We supply benchtop centrifuges to clinical and cell-culture laboratories.
These customers now ask for a swing-out rotor for 50 ml conical tubes, sold with a first set of capped tubes and a stand for loading it on the bench.

1. Each run takes eight capped tubes of the standard 50 ml pattern: 115 mm long with the cap, at most 29.3 mm across under the thread, 15 mm cone, cap about 35 mm. The standard hole for them is 30.2 to 31 mm.
2. Sediment must pack squarely into the tips. Tubes hang upright at rest and point straight outward at speed, each within 5 degrees.
3. The drive's top speed is 4,100 rpm. We need at least 2,800 x g at the tips there, with full tubes of 1.2 g/ml that neither burst nor leak.
4. The motor shaft ends in a cone, 25 mm across at its foot, narrowing 1 mm in every 2.5 mm, and 24 mm high. Its top is threaded for our M8 screw. A 6 mm cross pin, reaching 5 mm above the foot, gives the torque. The rotor must lift off by hand once the screw is out.
5. The chamber is 400 mm across, with 40 mm below the cone's foot and 120 mm above it.
6. No metal may pass half its yield strength at top speed, or yield at 1.2 times that speed.
7. All reusable spinning parts come apart without tools. They are wiped with 70% ethanol and autoclaved at 121 °C for 20 minutes. The stand is only wiped.
8. With eight empty tubes the rotor weighs at most 3.5 kg. A full tube lifts out with less than 5 N.
9. On its stand, the rotor must not tip over, whatever the order of loading.
10. Runs take place at 4 to 40 °C.
11. We need 1,000 rotors a year.
12. Our shop machines, presses, welds and moulds; regular suppliers cover castings, forgings, printed parts, extrusions, heat treatment and finishing.

The designer's answer:

**What 4,100 rpm does to a tube**

At 4,100 rpm the rotor turns at 429 rad/s. For 2,800 x g the tip must run at least 149 mm from the axis (2,800 × 9.81 / 429²). A full tube holds 60 g of liquid, so the load that matters is the pull of whatever holds the tubes. At rest, the load cases are a hand lifting the rotor and a half-loaded rotor on its stand.

**Four pairs, one tube under the other**

Eight single carriers are the obvious layout. With pivots 92 mm from the axis, the caps of neighbouring bays leave only 9 mm between them for an arm and its clearances. Pivots at 115 mm make room, but raise each pull by about a fifth. There would still be sixteen pockets to mill and eight carriers to match. Two carriers of four tubes double the load on each pivot and lengthen the span by a tube pitch. I choose four carriers of two.

The two tubes could sit side by side along the pivot line. Each would then lie 19 mm off the radius, and its sediment would pack at 6.5° to the tube (19 mm at a tip radius of 167 mm). That breaks the 5° limit. I therefore set the pair in line with the radius. At speed one tube lies under the other and both point straight out.

**Where the pivot goes**

The caps swing inward and sweep 52 mm from the pivot. A pivot radius of 92 mm leaves about 15 mm between them and the 50.5 mm square centre plate. The inside of a tube's tip then runs at 167 mm.

The pivot sits high enough on the carrier for the loaded centre of mass to lie about 16 mm below it. Weight returns the carrier, and at speed the pull holds it level without a stop or spring. A loaded carrier of about 0.48 kg, with its mass at 108 mm, pulls 9.6 kN (0.48 × 0.108 × 429²), or 4.8 kN per trunnion.

**Pockets that open upward and toward the hub**

Closed bearing holes would need loose pins or a split carrier, which means small parts to lose or tools. Each trunnion instead lies in an open pocket with a ramp rising at 45° toward the hub. The carrier slides down and outward into a round seat. Weight keeps it there at rest. At speed it presses outward under the pocket's lip, and could leave only by moving inward against the pull. Trunnions of 12.7 mm in 13 mm seats run on grease, and the pockets' back walls locate the carrier endways with 0.3 mm at each end.

**Spider: keep the pull in line with the arms**

Two half-carriers pull on each arm at right angles, 6.8 kN together. The arm is 14.5 mm wide at its parting and 16 mm deep, about 215 mm² after draft, so it carries about 32 MPa. The spider's own pull at most doubles that (1.5 / 4 × 0.098 × 429² = 6.8 kN). The pivots lie within 1.5 mm of its mid-height, which keeps bending low.

The prongs are harder worked. Each is 8 mm thick at the parting and about 7 mm on average, and its load acts some 3.5 mm toward the bay. Tension and bending add to about 170 MPa before any stress rise. The prong therefore blends into its lobe with a 10 mm radius on the bay side, and a 4 mm web ties the two prongs of an arm. I estimate peaks near 300 MPa at the pocket. The lobes' own pull must still be added, and the result tested.

Ordinary cast stainless yields near 200 MPa, so it is out. I use 17-4PH, aged to H1025, with a yield of 1,000 MPa. Milling the spider from solid would start with over 20 kg of steel for a 1.5 kg piece. At 1,000 a year it is forged, with 4° of draft and rounded edges. The shaft seat, pin slot and pockets are then cut.

**Carrier: the web between two holes**

The carrier is a beam between its trunnions. The moment at its middle is about 95 N m. The web between the holes is 5.7 × 15.5 mm. Alone it would see 415 MPa; sharing evenly with the outer walls, 160 MPa. I take 320 MPa until it is measured. This web sets the 38 mm pitch, which also leaves 3 mm between caps. The carrier is forged in the same steel, parted through the trunnions, then faced, bored and turned. Both faces are countersunk, so it has no wrong way up.

**Sleeves that hang by a rolled bead**

Each tube stands in a thin steel sleeve that lifts out for washing. A sleeve and its contents pull about 3.1 kN. A 32 × 0.8 mm tube gives a 30.4 mm bore and carries 40 MPa in its wall (3,100 / 78 mm²). The bead is harder worked, at an estimated 155 to 180 MPa.

A one-piece sleeve would be three diameters deep, needing several draws and probably anneals between them. Annealed 304 yields at about 210 MPa, too little for the bead. I saw the sleeve from cold-drawn 304, quarter hard (515 MPa), and roll the bead in cold. A pressed floor is welded on 74.5 mm below the carrier's face, far from the bead.

**Cushion, tube and cap**

A moulded EPDM cushion fills the dished floor and supports nearly all of the tube's cone. It is 30 mm across, so it tips out of the sleeve, and a 1.5 mm vent breaks the suction. The tube is injection moulded polypropylene. The HDPE cap seals with a plug 0.4 mm larger than the mouth, and closes in 1.75 turns. Its skirt stays 9 mm above the sleeve, so fingers fit under it.

**Stand**

The worst loading is two full neighbouring carriers and nothing else. The hub's end is only 15 mm in radius, so a spigot 24 mm high holds it. On a plain column, 62 mm across, the centre of mass would lie 23 mm off the axis and the flat foot would reach 29.5 mm. That leaves about 6 mm, and a tilt of 3° would tip it.

The column therefore stands on a foot 150 mm across and 10 mm high. Its flat reaches 73.5 mm, and its weight brings the centre of mass in to 21 mm. The sleeves pass 39 mm above it when they swing. Column and foot are one nylon casting, turned to size, as bar of that width would mostly end as swarf.

**Bought items and assembly**

Steel tube and sheet, nylon castings and pivot grease are bought. The M8 screw stays with the centrifuge.

1. Balance the bare spider and set it on the stand.
2. Weld floors to sleeves, leak test and polish.
3. Match opposite carriers, with their sleeves, within 1 g; at speed 1 g is 20 N out of balance.
4. Grease the pockets and hang the carriers.
5. Drop the cushions into the sleeves, the sleeves into the carriers, then the capped tubes into the sleeves.
6. Swing each carrier by hand, grease the hub's seat, then proof-spin at 1.2 times top speed, with dummy weights in place of the tubes.

**Check against the brief**

1. Eight standard tubes, 30.4 mm bore (30.2 to 31 allowed): met.
2. Upright and level within 5°: about 2.6° greased and 4.4° with poor grease (0.17 × 6.35 / 14, with empty tubes, whose centre of mass lies higher). A tube's play in its sleeve adds about 0.4°. To be tested; beyond 5°, the trunnions must be thinner. The two tubes of a carrier must be filled alike.
3. Tip field: met, about 3,150 x g. Bursting and leaking: to be tested. Liquid presses with 2.1 MPa at the foot of the barrel, giving 19 MPa in a 1.5 mm wall. That is high for polypropylene. The sleeve backs the wall after 0.8 mm of swelling. If the tube still fails, it needs a thicker wall.
4. Shaft fit: met for the cone and the pin (slot 6.2 mm wide, 6 mm high). The screw's head sits 33.5 mm above the shaft's end, so the screw's length is still to be confirmed; a short one needs a lower land. The cone lets go by hand up to a friction of 0.2; dry, it may stick, so its release is to be tested. The hub's seat therefore gets pivot grease too, renewed after each cleaning; greased steel rubs at about 0.1 to 0.15.
5. Chamber: met. The rotor sweeps 350 of 400 mm across, 33 of 40 mm below the cone's foot and 102 of 120 mm above it.
6. Half of yield: the estimates are 320 of 1,000 MPa in the carrier and 180 of 515 MPa in the bead. At 1.2 times the speed they rise by 1.44, still below yield. The sleeve's seam and floor are soft, at about 210 MPa, so they may see only 105 MPa; their stress is to be worked out, as is the spider's with its own pull. To be tested.
7. Apart without tools, ethanol and autoclave: met for the steel parts and cushions. The HDPE caps soften at 121 °C; if tubes and caps are to be reused, which must be asked, the caps need another plastic. Bleach must be kept off, as it pits 304. The pivots and the hub's seat need fresh grease after cleaning.
8. Mass: about 3 kg by estimate (1.5 + 4 × 0.36), to be weighed. Lifting a full tube: under 2 N expected, to be tested. Caps of a pair are gripped by their free sides.
9. Tipping: met under its own weight, with about 52 mm to spare once the rotor leans on its spigot. With the centre of mass about 108 mm up, the stand must tilt about 25° before it tips. A sideways knock on a one-sided load is still to be tested before release.
10. 4 to 40 °C: the metals and rubber are untroubled; the tube is to be tested at 40 °C.
11. 1,000 a year: forging, pressing and moulding suit the 4,000 carriers and 8,000 sleeves, but the shop's hours are still to be worked out.
12. Shop and suppliers: met for every part. The proof-spin, at 4,920 rpm (1.2 × 4,100), is beyond the centrifuge's own drive, so a faster rig for it is still to be confirmed.

design.py (build123d, millimetres) builds the pieces and their assembly, and ends with product, the parts list, where each made piece names the folder of its shop programs. Its other words: bodies: what moves as one, the first standing still; joins: how the copies of a body hold; joints: a tree, each at 0 in the pose drawn; after: joints that move first; holds_by: the pair that keeps a setting, or hand, or load; lifts_off: kept on by its weight, or free to be pulled out; flexible: thin and springy; stops: copies that meet at the end of a range; order: each copy with the way it comes from, and how far; show: about six seconds of the product at work; comes_out: pulls right out; part_of: the larger machine; yearly: how many are made in a year; spec: the ratings, loads, sizes and flows of such a product; turn: leaves its place by turning.

FILE: design.py
"""Swing-out centrifuge rotor for 4 x 2 conical tubes of 50 ml, on its display stand."""
from math import asin, cos, degrees, hypot, pi, radians, sin, sqrt, tan

from build123d import *


BREAK = 0.5

DRAFT, NECK_DRAFT, ROOT_R = 4, 6, 2
EDGE_R, CORNER_R = 1.5, 3

# Spider: the top of its lobes is z = 0, and its bays lie along x and y
BAYS = 4
ARM_W, ARM_H = 14.5, 16
DISH, DISH_FROM, DISH_TO, DISH_R = 1.5, 32, 47, 20  # the arms rise from the plate to the forks
PLATE_W, PLATE_T = 50.5, 6.5
PRONG_IN, PRONG_OUT, CROTCH_R = 30.5, 38.5, 8
LOBE_IN, LOBE_OUT = 28.5, 41
LOBE_L, LOBE_R, LOBE_CORNER_R = 39, 20.5, 2.5
HEEL_IN, HEEL_OUT = 3.5, 2  # the lengths over which a prong widens into its lobe
HEEL_R = 10  # the blends on the heel's bay side and underside, which are in tension
WEB_EDGE, WEB_R, WEB_NOSE = 79.5, 56, 1.5  # the hollow edge: how far out, its radius, its rounding
WEB_T = 4
HUB_D, HUB_NECK, HUB_END, HUB_STOCK = 36.5, -19, -59, 2  # its diameter is at the neck, under the arms; its end is faced
SCREW_HOLE, SCREW_LAND = 8.5, 4  # for the centrifuge's M8 rotor screw
TAPER_D, TAPER, RELIEF_D = 25, 1 / 2.5, 15  # seat for the motor shaft's cone, steep enough to let go
SLOT_W, SLOT_H, SLOT_LEAD = 6.2, 6, 1.5  # for the shaft's 6 mm drive pin

# Pivot: the trunnions slide down a ramp, and lie under the pocket's lip at speed
PIVOT_R, PIVOT_Z = 92, -9
SWING = 90  # at speed the forces hold the carrier level, with no stop
SWING_IN, SWING_OVER = -25, 233  # by hand it goes on until a sleeve meets the stand or the plate
POCKET_W, POCKET_BACK, POCKET_SLOPE, RAMP_L = 13, 36.5, 45, 24
POCKET_R = 3  # the ball mill's radius
PLAY = 0.3

# Carrier: its y axis is the pivot
PITCH = 38  # the web between the seats takes most of the bending at speed
RING_D, CARRIER_H, SEAT_D = 42, 15.5, 32.3
SINK_D, SINK_SLOPE = 33.4, 30  # the beads' seats, on both faces, so that it hangs either way up
SHOULDER_W, SHOULDER_Y, WAIST_R = 15, 27, 9
TRUNNION_ROOT_R = 0.8

# Sleeve: the carrier's top is its z = 0; a tube with a pressed floor welded on, in place of a draw three diameters deep
SLEEVE_D, SLEEVE_T = 32, 0.8  # bore 30.4: tube 50 hole
SLEEVE_DROP, COLLAR_H = 87.5, 8
FLOOR_H, FLOOR_R, KNUCKLE_R = 13, 18, 6
BEAD_OUT, BEAD_H, BEAD_R, BEAD_ROOT_R = 2.4, 5, 1.6, 0.6
MOUTH_LEAD = 1  # the depth of the lead-in inside its rim

# Cushion
CUSHION_FLOOR, CUSHION_H, VENT_D = 2, 16.5, 1.5
CUSHION_D = 30  # it drops into the sleeve, and tips out for cleaning

# Tube: standard tube 50, 115 long with its cap
TUBE_D, TUBE_L, TUBE_ML = 29.3, 115, 50
TUBE_LOW_D, CONE_H, TIP_D = 28.8, 15, 4
TUBE_T = 1.5  # the wall at the bottom, where the liquid presses with over 20 bar
MOUTH_D, FLARE_D, FLARE_H = 27.5, 28.1, 4  # the plug's seat, and the lead-in above it
THREAD_D, THREAD_PITCH, STARTS, NECK_H = 31.2, 2, 2, 7  # round thread, 0.7 deep
MARK_ML, MARK_W, MARK_DEEP, MARK_ARC = 5, 0.4, 0.12, 40
BLEND_R = 0.35

# Cap: its ceiling, which lands on the tube's rim, is z = 0
CAP_D, CAP_H, CAP_T, CAP_R, CAP_DRAFT = 35, 13, 1.4, 0.8, 1
RIBS, RIB_D, RIB_TOP_D = 78, 0.9, 0.65
RIM_H, RIM_W = 0.8, 0.5
DIMPLE_D, DIMPLE_H = 4.5, 0.3
PLUG_H, PLUG_T, PLUG_LEAD, PLUG_PRESS = 6, 0.8, 1, 0.4  # seals in the tube's mouth

# Display stand
STAND_D, STAND_H, STAND_R = 62, 82, 1.5
FOOT_D, FOOT_H = 150, 10  # wide against a knock on a one-sided load, and low enough to pass under the sleeves
SPIGOT_H = 24  # a cone like the motor shaft's, loose in the hub's seat

PARTING = WEB_T / 2 - ARM_H
PLATE_UNDER = -DISH - PLATE_T
LOBE_HEEL, LOBE_END = PIVOT_R - LOBE_L / 2, PIVOT_R + LOBE_L / 2
BORE_TOP = -DISH - SCREW_LAND
TAPER_L = (TAPER_D - RELIEF_D) / TAPER
SPIGOT_D = TAPER_D - PLAY
SPIGOT_TOP_D = SPIGOT_D - TAPER * SPIGOT_H
WELLS = (-PITCH / 2, PITCH / 2)
TRUNNION_D, TRUNNION_Y = POCKET_W - PLAY, POCKET_BACK - PLAY
SLEEVE_BORE, SEAM_Z = SLEEVE_D - 2 * SLEEVE_T, FLOOR_H - SLEEVE_DROP
TUBE_H = TUBE_L - CAP_T
NECK_Z, LEAD = TUBE_H - NECK_H, STARTS * THREAD_PITCH
TUBE_INSIDE = [((TIP_D - TUBE_T) / 2, TUBE_T), (TUBE_LOW_D / 2 - TUBE_T, CONE_H + TUBE_T / 3), (MOUTH_D / 2, TUBE_H - FLARE_H)]
SKIRT_Z = CAP_T - CAP_H
UPRIGHT, HANGING = (Align.CENTER, Align.CENTER, Align.MIN), (Align.CENTER, Align.CENTER, Align.MAX)


def drawn(sketch, start, to, parting=PARTING, draft=DRAFT, mode=Mode.ADD):
    """Extrudes a sketch from one height to another. It has its own size at the parting, and narrows on its way."""
    solid = Solid.extrude(sketch.face().moved(Pos(Z=start)), (0, 0, to - start))
    sides = solid.faces() - solid.faces().filter_by(Axis.Z)
    add(solid.draft(sides, Plane((0, 0, parting), z_dir=(0, 0, to - start)), draft), mode=mode)


def corners(sketch, *distances):
    """The corners of a sketch that lie so far from its origin."""
    return sketch.vertices().filter_by(lambda v: any(abs(Vector(v).length - d) < 0.01 for d in distances))


def level_edges(part, z):
    return part.edges().filter_by(lambda e: abs(e.center().Z - z) < 0.01)


def rim(faces):
    """The edges round a patch of faces."""
    edges = [e for f in faces for e in f.edges()]
    return [e for e in edges if edges.count(e) == 1]


def frame_outline(plate):
    """The arms, prongs and lobes, round the square plate or round the hub's core."""
    side, core = ARM_W / sqrt(2), HUB_D / 2
    fork, crotch = (PRONG_IN + side, PRONG_IN), (PRONG_OUT, PRONG_OUT)
    heel_in, heel_out = (LOBE_HEEL - HEEL_IN, PRONG_IN), (LOBE_HEEL - HEEL_OUT / 2, PRONG_OUT)
    lobe = [(LOBE_HEEL, LOBE_IN), (LOBE_END, LOBE_IN), (LOBE_END, LOBE_OUT), (LOBE_HEEL + HEEL_OUT / 2, LOBE_OUT)]
    with BuildSketch() as outline:
        with BuildLine():
            Polyline((side, 0), fork, heel_in, *lobe, heel_out, crotch)
            mirror(about=Plane(origin=(0, 0, 0), z_dir=(1, -1, 0)))
            mirror(about=Plane.XZ)
            mirror(about=Plane.YZ)
        make_face()
        if plate:
            Rectangle(PLATE_W, PLATE_W)
        else:
            Circle(core)
        fillet(corners(outline, hypot(*crotch)), CROTCH_R)
        fillet(corners(outline, hypot(*heel_in)), HEEL_R)
        fillet(corners(outline, *(hypot(*corner) for corner in lobe)), LOBE_CORNER_R)
        fillet(corners(outline, hypot(*fork), hypot(*heel_out), hypot(PLATE_W / 2, PLATE_W / 2 - side), core), CORNER_R)
    return outline.sketch


def frame_depth():
    """The frame as seen from the side: a shallow dish, with a round belly under each pivot."""
    with BuildPart() as belly:
        with BuildSketch(Plane.XZ) as side:
            with Locations((PIVOT_R, PIVOT_Z)):
                Circle(LOBE_R)
                Rectangle(LOBE_R, LOBE_R, align=Align.MIN)
            split(bisect_by=Plane.XZ)
            with Locations((PIVOT_R, 0)):
                Rectangle(LOBE_L, ARM_H, align=Align.MAX)
            fillet(side.vertices().sort_by_distance((LOBE_HEEL, -ARM_H))[0], HEEL_R)
        extrude(amount=LOBE_OUT + EDGE_R, both=True)
    with BuildPart() as depth:
        with BuildSketch(Plane.XZ) as dish:
            top = [(0, -DISH), (DISH_FROM, -DISH), (DISH_TO, 0), (PIVOT_R, 0)]
            Polygon(*[(r, z - ARM_H) for r, z in top], *top[::-1], align=None)
            fillet(dish.vertices().filter_by_position(Axis.X, DISH_FROM, DISH_TO), DISH_R)
        revolve(axis=Axis.Z)
        with PolarLocations(0, BAYS):
            add(belly)
    return depth.part


def spider_frame():
    plate, ribs, depth = frame_outline(plate=True), frame_outline(plate=False), frame_depth()
    with BuildPart() as frame:
        with Locations((0, 0, PLATE_UNDER)):
            Cylinder(LOBE_END + LOBE_OUT, ARM_H, align=UPRIGHT)
        drawn(ribs, PLATE_UNDER, PARTING)
        drawn(plate, PARTING, DISH, mode=Mode.INTERSECT)
        drawn(ribs, PARTING, PIVOT_Z - LOBE_R - DISH)
        add(depth, mode=Mode.INTERSECT)
        fillet(rim([f for f in frame.faces() if f.normal_at().Z > 0.5]), EDGE_R)
        fillet(rim([f for f in frame.faces() if f.normal_at().Z < -0.5 and f.center().Z < PARTING]), EDGE_R)
    return frame.part


def spider_web():
    """The tie between the two prongs of an arm."""
    inside = (PRONG_IN + PRONG_OUT) / 2
    with BuildPart() as web:
        with BuildSketch(Plane.XY.offset(-ARM_H)):
            with Locations((inside, inside)):
                Rectangle(PIVOT_R - inside, PIVOT_R - inside, align=Align.MIN)
            with PolarLocations(WEB_EDGE + WEB_R, 1, 45):
                Circle(WEB_R, mode=Mode.SUBTRACT)
        extrude(amount=WEB_T)
        fillet(web.edges().filter_by(GeomType.CIRCLE), WEB_NOSE)
    return web.part


def spider_forging():
    frame, web, hub = spider_frame(), spider_web(), Circle(HUB_D / 2).rotate(Axis.Z, 45)
    with BuildPart() as forging:
        add(frame)
        drawn(hub, -PLATE_T, HUB_NECK, HUB_NECK, NECK_DRAFT)
        drawn(hub, HUB_NECK, HUB_END - HUB_STOCK, HUB_NECK)
        fillet([e for e in level_edges(forging, PLATE_UNDER).filter_by(GeomType.CIRCLE) if e.radius > HUB_D / 2], ROOT_R)
        fillet(level_edges(forging, HUB_END - HUB_STOCK), EDGE_R)
        with PolarLocations(0, BAYS):
            add(web)
        roots = level_edges(forging, WEB_T - ARM_H)
        fillet([e for e in roots if DISH_TO < e.center().length < WEB_EDGE - 2 * ROOT_R], ROOT_R)
    return forging.part


def spider_pockets():
    """The two pockets of the bay on +x: round seats, with ramps that rise toward the hub."""
    with BuildPart() as pockets:
        with BuildSketch(Plane.XZ):
            with Locations(Location((PIVOT_R, PIVOT_Z), 180 - POCKET_SLOPE)), Locations((RAMP_L / 2, 0)):
                SlotCenterToCenter(RAMP_L, POCKET_W)
        extrude(amount=POCKET_BACK, both=True)
        fillet(pockets.faces().filter_by(Axis.Y).edges(), POCKET_R)
    return pockets.part


def make_spider():
    forging, pockets = spider_forging(), spider_pockets()
    with BuildPart() as spider:
        add(forging)
        split(bisect_by=Plane.XY.offset(HUB_END))
        with PolarLocations(0, BAYS):
            add(pockets, mode=Mode.SUBTRACT)
        with BuildSketch(Plane.XZ):
            Polygon((0, HUB_END), (TAPER_D / 2 + BREAK, HUB_END), ((TAPER_D - TAPER * BREAK) / 2, HUB_END + BREAK),
                    (RELIEF_D / 2, HUB_END + TAPER_L), (RELIEF_D / 2, BORE_TOP),
                    (SCREW_HOLE / 2, BORE_TOP), (SCREW_HOLE / 2, 0), (0, 0), align=None)
        revolve(axis=Axis.Z, mode=Mode.SUBTRACT)
        with BuildSketch(Plane.YZ):
            with Locations((0, HUB_END)):
                Rectangle(SLOT_W, 2 * SLOT_H)
                RegularPolygon(SLOT_W / 2 + SLOT_LEAD, 4)
        extrude(amount=HUB_D / 2, both=True, mode=Mode.SUBTRACT)
    return spider.part


def carrier_forging(reach, height=CARRIER_H, edge_r=EDGE_R):
    """Two rings and the bar between them, out to y = reach on each side."""
    with BuildSketch() as plan:
        with GridLocations(PITCH, 0, 2, 1):
            Circle(RING_D / 2)
        RectangleRounded(SHOULDER_W, 2 * reach, edge_r + 2 * BREAK)
        fillet([v for v in plan.vertices() if abs(v.X) < PITCH / 2 and abs(v.Y) < RING_D / 2], WAIST_R)
    with BuildPart() as forging:
        drawn(plan.sketch, 0, height / 2, parting=0)
        fillet(level_edges(forging, height / 2), edge_r)
        mirror(about=Plane.XY)
    return forging.part


def make_carrier():
    forging, r = carrier_forging(TRUNNION_Y + EDGE_R), TRUNNION_D / 2
    with BuildPart() as carrier:
        add(forging)
        with BuildSketch() as turned:
            Rectangle(RING_D + PITCH, 2 * SHOULDER_Y, align=(Align.MIN, Align.CENTER))
            Rectangle(r, 2 * TRUNNION_Y, align=(Align.MIN, Align.CENTER))
            fillet(corners(turned, hypot(r, TRUNNION_Y)), POCKET_R)
            fillet(corners(turned, hypot(r, SHOULDER_Y)), TRUNNION_ROOT_R)
        revolve(axis=Axis.Y, mode=Mode.INTERSECT)
        with Locations(Rot(), Rot(Y=180)), Locations(*[(x, 0, CARRIER_H / 2) for x in WELLS]):
            CounterSinkHole(SEAT_D / 2, SINK_D / 2, counter_sink_angle=180 - 2 * SINK_SLOPE)
    return carrier.part


def floor_plug(inset, top):
    """The solid shape of the floor's outside, or of its inside, up to a height; its pole is z = inset."""
    turn = degrees(asin((SLEEVE_D / 2 - KNUCKLE_R) / (FLOOR_R - KNUCKLE_R)))
    with BuildPart() as plug:
        with BuildSketch(Plane.XZ):
            with BuildLine():
                crown = JernArc((0, inset), (1, 0), FLOOR_R - inset, turn)
                knuckle = JernArc(crown @ 1, crown % 1, KNUCKLE_R - inset, 90 - turn)
                Polyline(knuckle @ 1, (SLEEVE_D / 2 - inset, top), (0, top), (0, inset))
            make_face()
        revolve(axis=Axis.Z)
    return plug.part


def make_sleeve_floor():
    outside, inside = floor_plug(0, FLOOR_H), floor_plug(SLEEVE_T, FLOOR_H)
    with BuildPart() as floor:
        add(outside)
        add(inside, mode=Mode.SUBTRACT)
    return floor.part


def make_sleeve():
    """The underside of its bead lies in the carrier's countersink."""
    r, bore, slope = SLEEVE_D / 2, SLEEVE_BORE / 2, tan(radians(SINK_SLOPE))
    foot = (r - SINK_D / 2) * slope
    with BuildPart() as sleeve:
        with BuildSketch(Plane.XZ):
            with BuildLine():
                FilletPolyline((r, SEAM_Z), (r, foot), (r + BEAD_OUT, foot + BEAD_OUT * slope), (r, BEAD_H), (r, COLLAR_H),
                               radius=(BEAD_ROOT_R, BEAD_R, SLEEVE_T))
                offset(amount=SLEEVE_T, side=Side.LEFT)
            make_face()
            Polygon((bore, COLLAR_H - MOUTH_LEAD), (bore + BREAK, COLLAR_H), (bore, COLLAR_H), align=None, mode=Mode.SUBTRACT)
        revolve(axis=Axis.Z)
    return sleeve.part


def make_cushion():
    room, seat_h = Pos(Z=-SLEEVE_T) * floor_plug(SLEEVE_T, SLEEVE_DROP), CUSHION_H - CUSHION_FLOOR
    with BuildPart() as cushion:
        Cylinder(CUSHION_D / 2, CUSHION_H, align=UPRIGHT)
        add(room, mode=Mode.INTERSECT)
        with Locations((0, 0, CUSHION_FLOOR)):
            Cone(TIP_D / 2, (TIP_D + (TUBE_LOW_D - TIP_D) * seat_h / CONE_H) / 2, seat_h, align=UPRIGHT, mode=Mode.SUBTRACT)
        Hole(VENT_D / 2)
    return cushion.part


def graduation(ml):
    """Radius and height of the mark for so much liquid: it fills the cone, then the tapered body."""
    (r0, z0), (r1, z1), (r2, z2) = TUBE_INSIDE
    cone, slope = pi * (z1 - z0) * (r0**2 + r0 * r1 + r1**2) / 3, (r2 - r1) / (z2 - z1)
    z = z1 + ((r1**3 + 3 * slope * (1000 * ml - cone) / pi) ** (1 / 3) - r1) / slope
    return (TUBE_LOW_D + (TUBE_D - TUBE_LOW_D) * (z - CONE_H) / (NECK_Z - CONE_H)) / 2, z


def make_tube():
    with BuildPart() as tube:
        with BuildSketch(Plane.XZ) as wall:
            Polygon((0, 0), (TIP_D / 2, 0), (TUBE_LOW_D / 2, CONE_H), (TUBE_D / 2, NECK_Z), (THREAD_D / 2, NECK_Z),
                    (THREAD_D / 2, TUBE_H), (FLARE_D / 2, TUBE_H), *TUBE_INSIDE[::-1], (0, TUBE_T), align=None)
            fillet(wall.vertices().filter_by_position(Axis.X, TUBE_T, TUBE_D), BLEND_R)
        revolve(axis=Axis.Z)
        with BuildSketch(Plane.XZ.rotated((0, 0, -MARK_ARC / 2))):
            with Locations(*map(graduation, range(MARK_ML, TUBE_ML + 1, MARK_ML))):
                Rectangle(2 * MARK_DEEP, MARK_W)
        revolve(axis=Axis.Z, revolution_arc=MARK_ARC, mode=Mode.SUBTRACT)
    return tube.part


def make_cap():
    root, plug, bore = CAP_D / 2 - RIM_W, (MOUTH_D + PLUG_PRESS) / 2, THREAD_D / 2
    with BuildPart() as cap:
        with BuildSketch(Plane.XZ) as wall:
            Polygon((0, 0), (plug - PLUG_T, 0), (plug - PLUG_T, -PLUG_H), (plug - BLEND_R, -PLUG_H), (plug, PLUG_LEAD - PLUG_H), (plug, 0),
                    (bore, 0), (bore, -NECK_H), (bore + BREAK, SKIRT_Z), (CAP_D / 2, SKIRT_Z), (CAP_D / 2, SKIRT_Z + RIM_H),
                    (root, SKIRT_Z + RIM_H), (root - (CAP_H - RIM_H) * tan(radians(CAP_DRAFT)), CAP_T), (0, CAP_T), align=None)
            fillet(corners(wall, plug - PLUG_T, plug, bore), BLEND_R)
            fillet(wall.vertices().group_by(Axis.Y)[-1].sort_by(Axis.X)[-1], CAP_R)
        revolve(axis=Axis.Z)
        with Locations((0, 0, SKIRT_Z + RIM_H / 2)), PolarLocations(root, RIBS):
            Cone(RIB_D / 2, RIB_TOP_D / 2, CAP_H - RIM_H / 2 - CAP_R - BREAK / 2, rotation=(0, -CAP_DRAFT, 0), align=UPRIGHT)
        with Locations((0, 0, CAP_T)):
            Cone(DIMPLE_D / 4, DIMPLE_D / 2, DIMPLE_H, align=HANGING, mode=Mode.SUBTRACT)
    return cap.part


def make_stand():
    with BuildPart() as stand:
        Cylinder(FOOT_D / 2, FOOT_H, align=UPRIGHT)
        with Locations((0, 0, FOOT_H)):
            Cylinder(STAND_D / 2, STAND_H - FOOT_H, align=UPRIGHT)
        with Locations((0, 0, STAND_H)):
            Cone(SPIGOT_D / 2, SPIGOT_TOP_D / 2, SPIGOT_H, align=UPRIGHT)
        root = level_edges(stand, STAND_H).sort_by(SortBy.RADIUS)[:1]
        fillet(stand.edges().filter_by(GeomType.CIRCLE) - root, STAND_R)
    return stand.part


# Places: the hub stands on the stand, with one arm toward -y
ROTOR = Pos(Z=STAND_H - HUB_END) * Rot(Z=45)
CARRIERS = [ROTOR * Rot(Z=360 / BAYS * k) * Pos(PIVOT_R, 0, PIVOT_Z) for k in range(BAYS)]
SLEEVES = [place * Pos(x, 0, CARRIER_H / 2) for place in CARRIERS for x in WELLS]
FLOORS = [place * Pos(Z=-SLEEVE_DROP) for place in SLEEVES]
CUSHIONS = [place * Pos(Z=SLEEVE_T) for place in FLOORS]
TUBES = [place * Pos(Z=CUSHION_FLOOR) for place in CUSHIONS]
CAPS = [place * Pos(Z=TUBE_H) for place in TUBES]

if __name__ == "__main__":
    carrier, sleeve, sleeve_floor = make_carrier(), make_sleeve(), make_sleeve_floor()
    cushion, tube, cap = make_cushion(), make_tube(), make_cap()
    assembly = Compound(children=[
        Location() * make_stand(),  # Stand-1
        ROTOR * make_spider(),  # Spider-1
        *[place * carrier for place in CARRIERS],  # Carrier
        *[place * sleeve for place in SLEEVES],  # Sleeve
        *[place * sleeve_floor for place in FLOORS],  # Sleeve floor
        *[place * cushion for place in CUSHIONS],  # Cushion
        *[place * tube for place in TUBES],  # Tube
        *[place * cap for place in CAPS],  # Cap
    ])


def point(place, *xyz):
    return list((place * Pos(*xyz)).position)


def way(place, *xyz):
    return list((place * Pos(*xyz)).position - place.position)


def act(name, joint, grip, at, hold, by, curve):
    return {"act": name, "joint": joint, "from": curve[0][0], "to": curve[-1][0], "grip": grip, "at": at, "hold": hold, "by": by, "curve": curve, "source": "worked"}


def fitted_aside(piece, fittings, travel):
    """Each copy gets its fittings on the bench; then all are lowered into the rotor."""
    groups = [{"group": f"{piece} {n}", "steps": [{"put": [f"{piece}-{n}"]}, *({"put": [f"{fitting}-{n}"], "from": UP, "travel": travel} for fitting in fittings)]}
              for n, _ in WELL]
    return [*groups, {"put": [f"@{piece} {n}" for n, _ in WELL], "from": UP, "travel": TUBE_OUT}]


UP = [0, 0, 1]
RAMP = (-cos(radians(POCKET_SLOPE)), 0, sin(radians(POCKET_SLOPE)))
THREAD = {"d": THREAD_D, "pitch": THREAD_PITCH, "starts": STARTS}
CAP_OFF, TUBE_OUT = 360 * NECK_H / LEAD, SLEEVE_DROP + COLLAR_H
CAP_GRIP = point(CAPS[0], 0, CAP_D / 2, SKIRT_Z / 2)
BAY, WELL = list(enumerate(CARRIERS, 1)), list(enumerate(SLEEVES, 1))
RPM = 4100  # gives 3,200 x g at the sleeves' floors, 171 from the axis
PULL = 9600  # newtons on each carrier at that speed, with full tubes of 1.2 g/ml

product = {
    "name": "Swing-out centrifuge rotor, 4 x 2 x 50 ml",
    "yearly": 1000,
    "part_of": "benchtop centrifuge",
    "pieces": {
        "Spider": {"folder": "spider", "material": "stainless steel 17-4PH", "finish": "stainless steel"},  # aged to H1025: yield 1,000 MPa
        "Carrier": {"folder": "carrier", "material": "stainless steel 17-4PH", "finish": "stainless steel"},  # aged likewise; a set is matched by weight
        "Sleeve": {"folder": "sleeve", "material": "stainless steel 304", "finish": "polished stainless steel"},  # cold-drawn tube, left quarter hard: yield 515 MPa
        "Sleeve floor": {"folder": "sleeve_floor", "material": "stainless steel 304", "finish": "polished stainless steel"},
        "Cushion": {"folder": "cushion", "material": "rubber EPDM", "finish": "black rubber"},
        "Tube": {"folder": "tube", "material": "PP medical", "finish": "clear",
                 "threads": [{"male": True, **THREAD, "from": [0, 0, NECK_Z], "to": [0, 0, TUBE_H]}]},
        "Cap": {"folder": "cap", "material": "HDPE", "finish": "#a5e6da plastic", "flexible": True,  # only its plug springs, 0.2 a side
                "threads": [{"male": False, **THREAD, "from": [0, 0, -NECK_H], "to": [0, 0, 0]}]},
        "Stand": {"folder": "stand", "material": "PA6 cast", "finish": "#e6dfbd plastic"},
    },
    "bodies": {
        "stand": ["Stand-1"],
        "spider": ["Spider-1"],
        **{f"carrier {k}": [f"Carrier-{k}"] for k, _ in BAY},
        **{f"sleeve {n}": [f"Sleeve-{n}", f"Sleeve floor-{n}"] for n, _ in WELL},
        **{f"cushion {n}": [f"Cushion-{n}"] for n, _ in WELL},
        **{f"tube {n}": [f"Tube-{n}"] for n, _ in WELL},
        **{f"cap {n}": [f"Cap-{n}"] for n, _ in WELL},
    },
    # A TIG butt seam without filler, on a copper mandrel that keeps the bore flush; leak tested, then polished
    "joins": [[f"Sleeve floor-{n}", f"Sleeve-{n}", "weld"] for n, _ in WELL],
    "joints": [
        # On the stand it rests round the spigot; at work it turns on the host's shaft, drawn onto the cone by the host's screw
        {"name": "rotor", "type": "turn-slide", "on": "stand", "moves": "spider", "at": point(ROTOR, 0, 0, BORE_TOP), "axis": UP,
         "range": {"slide": [0, TAPER_L]}, "lifts_off": True},
        *[{"name": f"pivot {k}", "type": "turn-slide", "on": "spider", "moves": f"carrier {k}", "at": point(p), "axis": way(p, *RAMP),
           "about": way(p, 0, -1, 0), "range": {"slide": [0, RAMP_L], "turn": [SWING_IN, SWING_OVER]}, "lifts_off": True, "holds_by": "load"} for k, p in BAY],
        *[{"name": f"sleeve {n}", "type": "turn-slide", "on": f"carrier {(n + 1) // 2}", "moves": f"sleeve {n}", "at": point(p), "axis": UP,
           "range": {"slide": [0, SLEEVE_DROP]}, "comes_out": True} for n, p in WELL],
        *[{"name": f"cushion {n}", "type": "turn-slide", "on": f"sleeve {n}", "moves": f"cushion {n}", "at": point(p), "axis": UP,
           "range": {"slide": [0, TUBE_OUT]}, "lifts_off": True, "after": {f"tube {n}.slide": TUBE_OUT}} for n, p in enumerate(CUSHIONS, 1)],
        *[{"name": f"tube {n}", "type": "turn-slide", "on": f"sleeve {n}", "moves": f"tube {n}", "at": point(p), "axis": UP,
           "range": {"slide": [0, TUBE_OUT]}, "comes_out": True} for n, p in WELL],
        *[{"name": f"cap {n}", "type": "screw", "on": f"tube {n}", "moves": f"cap {n}", "at": point(p), "axis": UP, "pitch": LEAD,
           "range": [0, CAP_OFF], "comes_out": True, "holds_by": [f"Cap-{n}", f"Tube-{n}"]} for n, p in enumerate(CAPS, 1)],
    ],
    "stops": [
        *[{"joint": f"cushion {n}.slide", "at": 0, "between": [f"Cushion-{n}", f"Sleeve floor-{n}"]} for n, _ in WELL],
        *[{"joint": f"pivot {k}.turn", "at": SWING_IN, "between": [f"Sleeve floor-{2 * k - 1}", "Stand-1"]} for k, _ in BAY],
        *[{"joint": f"pivot {k}.turn", "at": SWING_OVER, "between": [f"Sleeve-{2 * k}", "Spider-1"]} for k, _ in BAY],
    ],
    "order": [
        {"put": ["Stand-1"]},
        {"put": ["Spider-1"], "from": UP, "travel": TAPER_L},
        *[{"put": [f"Carrier-{k}"], "path": [[RAMP_L * c for c in way(p, *RAMP)], [0, 0, 2 * CARRIER_H]]} for k, p in BAY],
        *fitted_aside("Sleeve floor", ["Sleeve", "Cushion"], TUBE_OUT),
        *fitted_aside("Tube", ["Cap"], CAP_H),
    ],
    "show": [
        {"move": {"rotor.turn": 270, **{f"pivot {k}.turn": SWING for k, _ in BAY}}, "seconds": 2},
        {"move": {"rotor.turn": 1170}, "seconds": 2, "steady": True},
        {"move": {"rotor.turn": 1440, **{f"pivot {k}.turn": 0 for k, _ in BAY}}, "seconds": 2},
    ],
    "spec": {
        "rpm": RPM, "rcf": 3200,
        "mates": [["Sleeve-1", "tube 50 hole"], ["Tube-1", "tube 50"]],
        "wetted": ["Tube-1", "Cap-1"], "meets": ["water", "ethanol"], "range_c": [4, 40],
        # The pull stands at the pivots; at speed the carrier lies level and takes it through the beads, 3,100 N each
        "loads": [{"on": f"Carrier-{k}", "newtons": PULL, "way": way(p, 1, 0, 0), "at": point(p)} for k, p in BAY],
        "acts": [
            act("lift", "rotor.slide", "Spider-1", point(ROTOR, PRONG_IN, PRONG_IN, -ARM_H / 2), "Stand-1", ["weight"],
                [[0, 0], [1, 30], [TAPER_L, 30]]),
            act("bucket hang", "pivot 1.slide", "Carrier-1", point(CARRIERS[0], PITCH / 2, RING_D / 2, 0), "Spider-1", [["Carrier-1", "Spider-1"], "grease"],
                [[RAMP_L, -2.5], [0, -2.5]]),
            act("sleeve into carrier", "sleeve 1.slide", "Sleeve-1", point(SLEEVES[0], 0, SLEEVE_D / 2, BEAD_H), "Carrier-1", [["Sleeve-1", "Carrier-1"]],
                [[SLEEVE_DROP, -0.8], [0, -0.8]]),
            act("check the swing", "pivot 1.turn", "Sleeve-2", point(SLEEVES[1], -SLEEVE_D / 2, 0, SLEEVE_D - SLEEVE_DROP), "Spider-1", [["Carrier-1", "Spider-1"], "grease"],
                [[0, 0.05], [30, 0.5], [60, 0.9], [SWING, 1]]),
            act("screw cap close", "cap 1", "Cap-1", CAP_GRIP, "Tube-1", [["Cap-1", "Tube-1"]],
                [[CAP_OFF, 10], [330, 20], [90, 260], [10, 280], [0, 550]]),
            act("tube into hole", "tube 1.slide", "Cap-1", CAP_GRIP, "Sleeve-1", [["Tube-1", "Cushion-1"]],
                [[TUBE_OUT, -0.15], [0, -0.15]]),
            act("tube from hole", "tube 1.slide", "Cap-1", CAP_GRIP, "Sleeve-1", [["Tube-1", "Cushion-1"], "suction"],
                [[0, 1], [2, 0.15], [TUBE_OUT, 0.15]]),
            act("screw cap open", "cap 1", "Cap-1", CAP_GRIP, "Tube-1", [["Cap-1", "Tube-1"]],
                [[0, 320], [10, 250], [90, 240], [330, 20], [CAP_OFF, 10]]),
        ],
    },
}
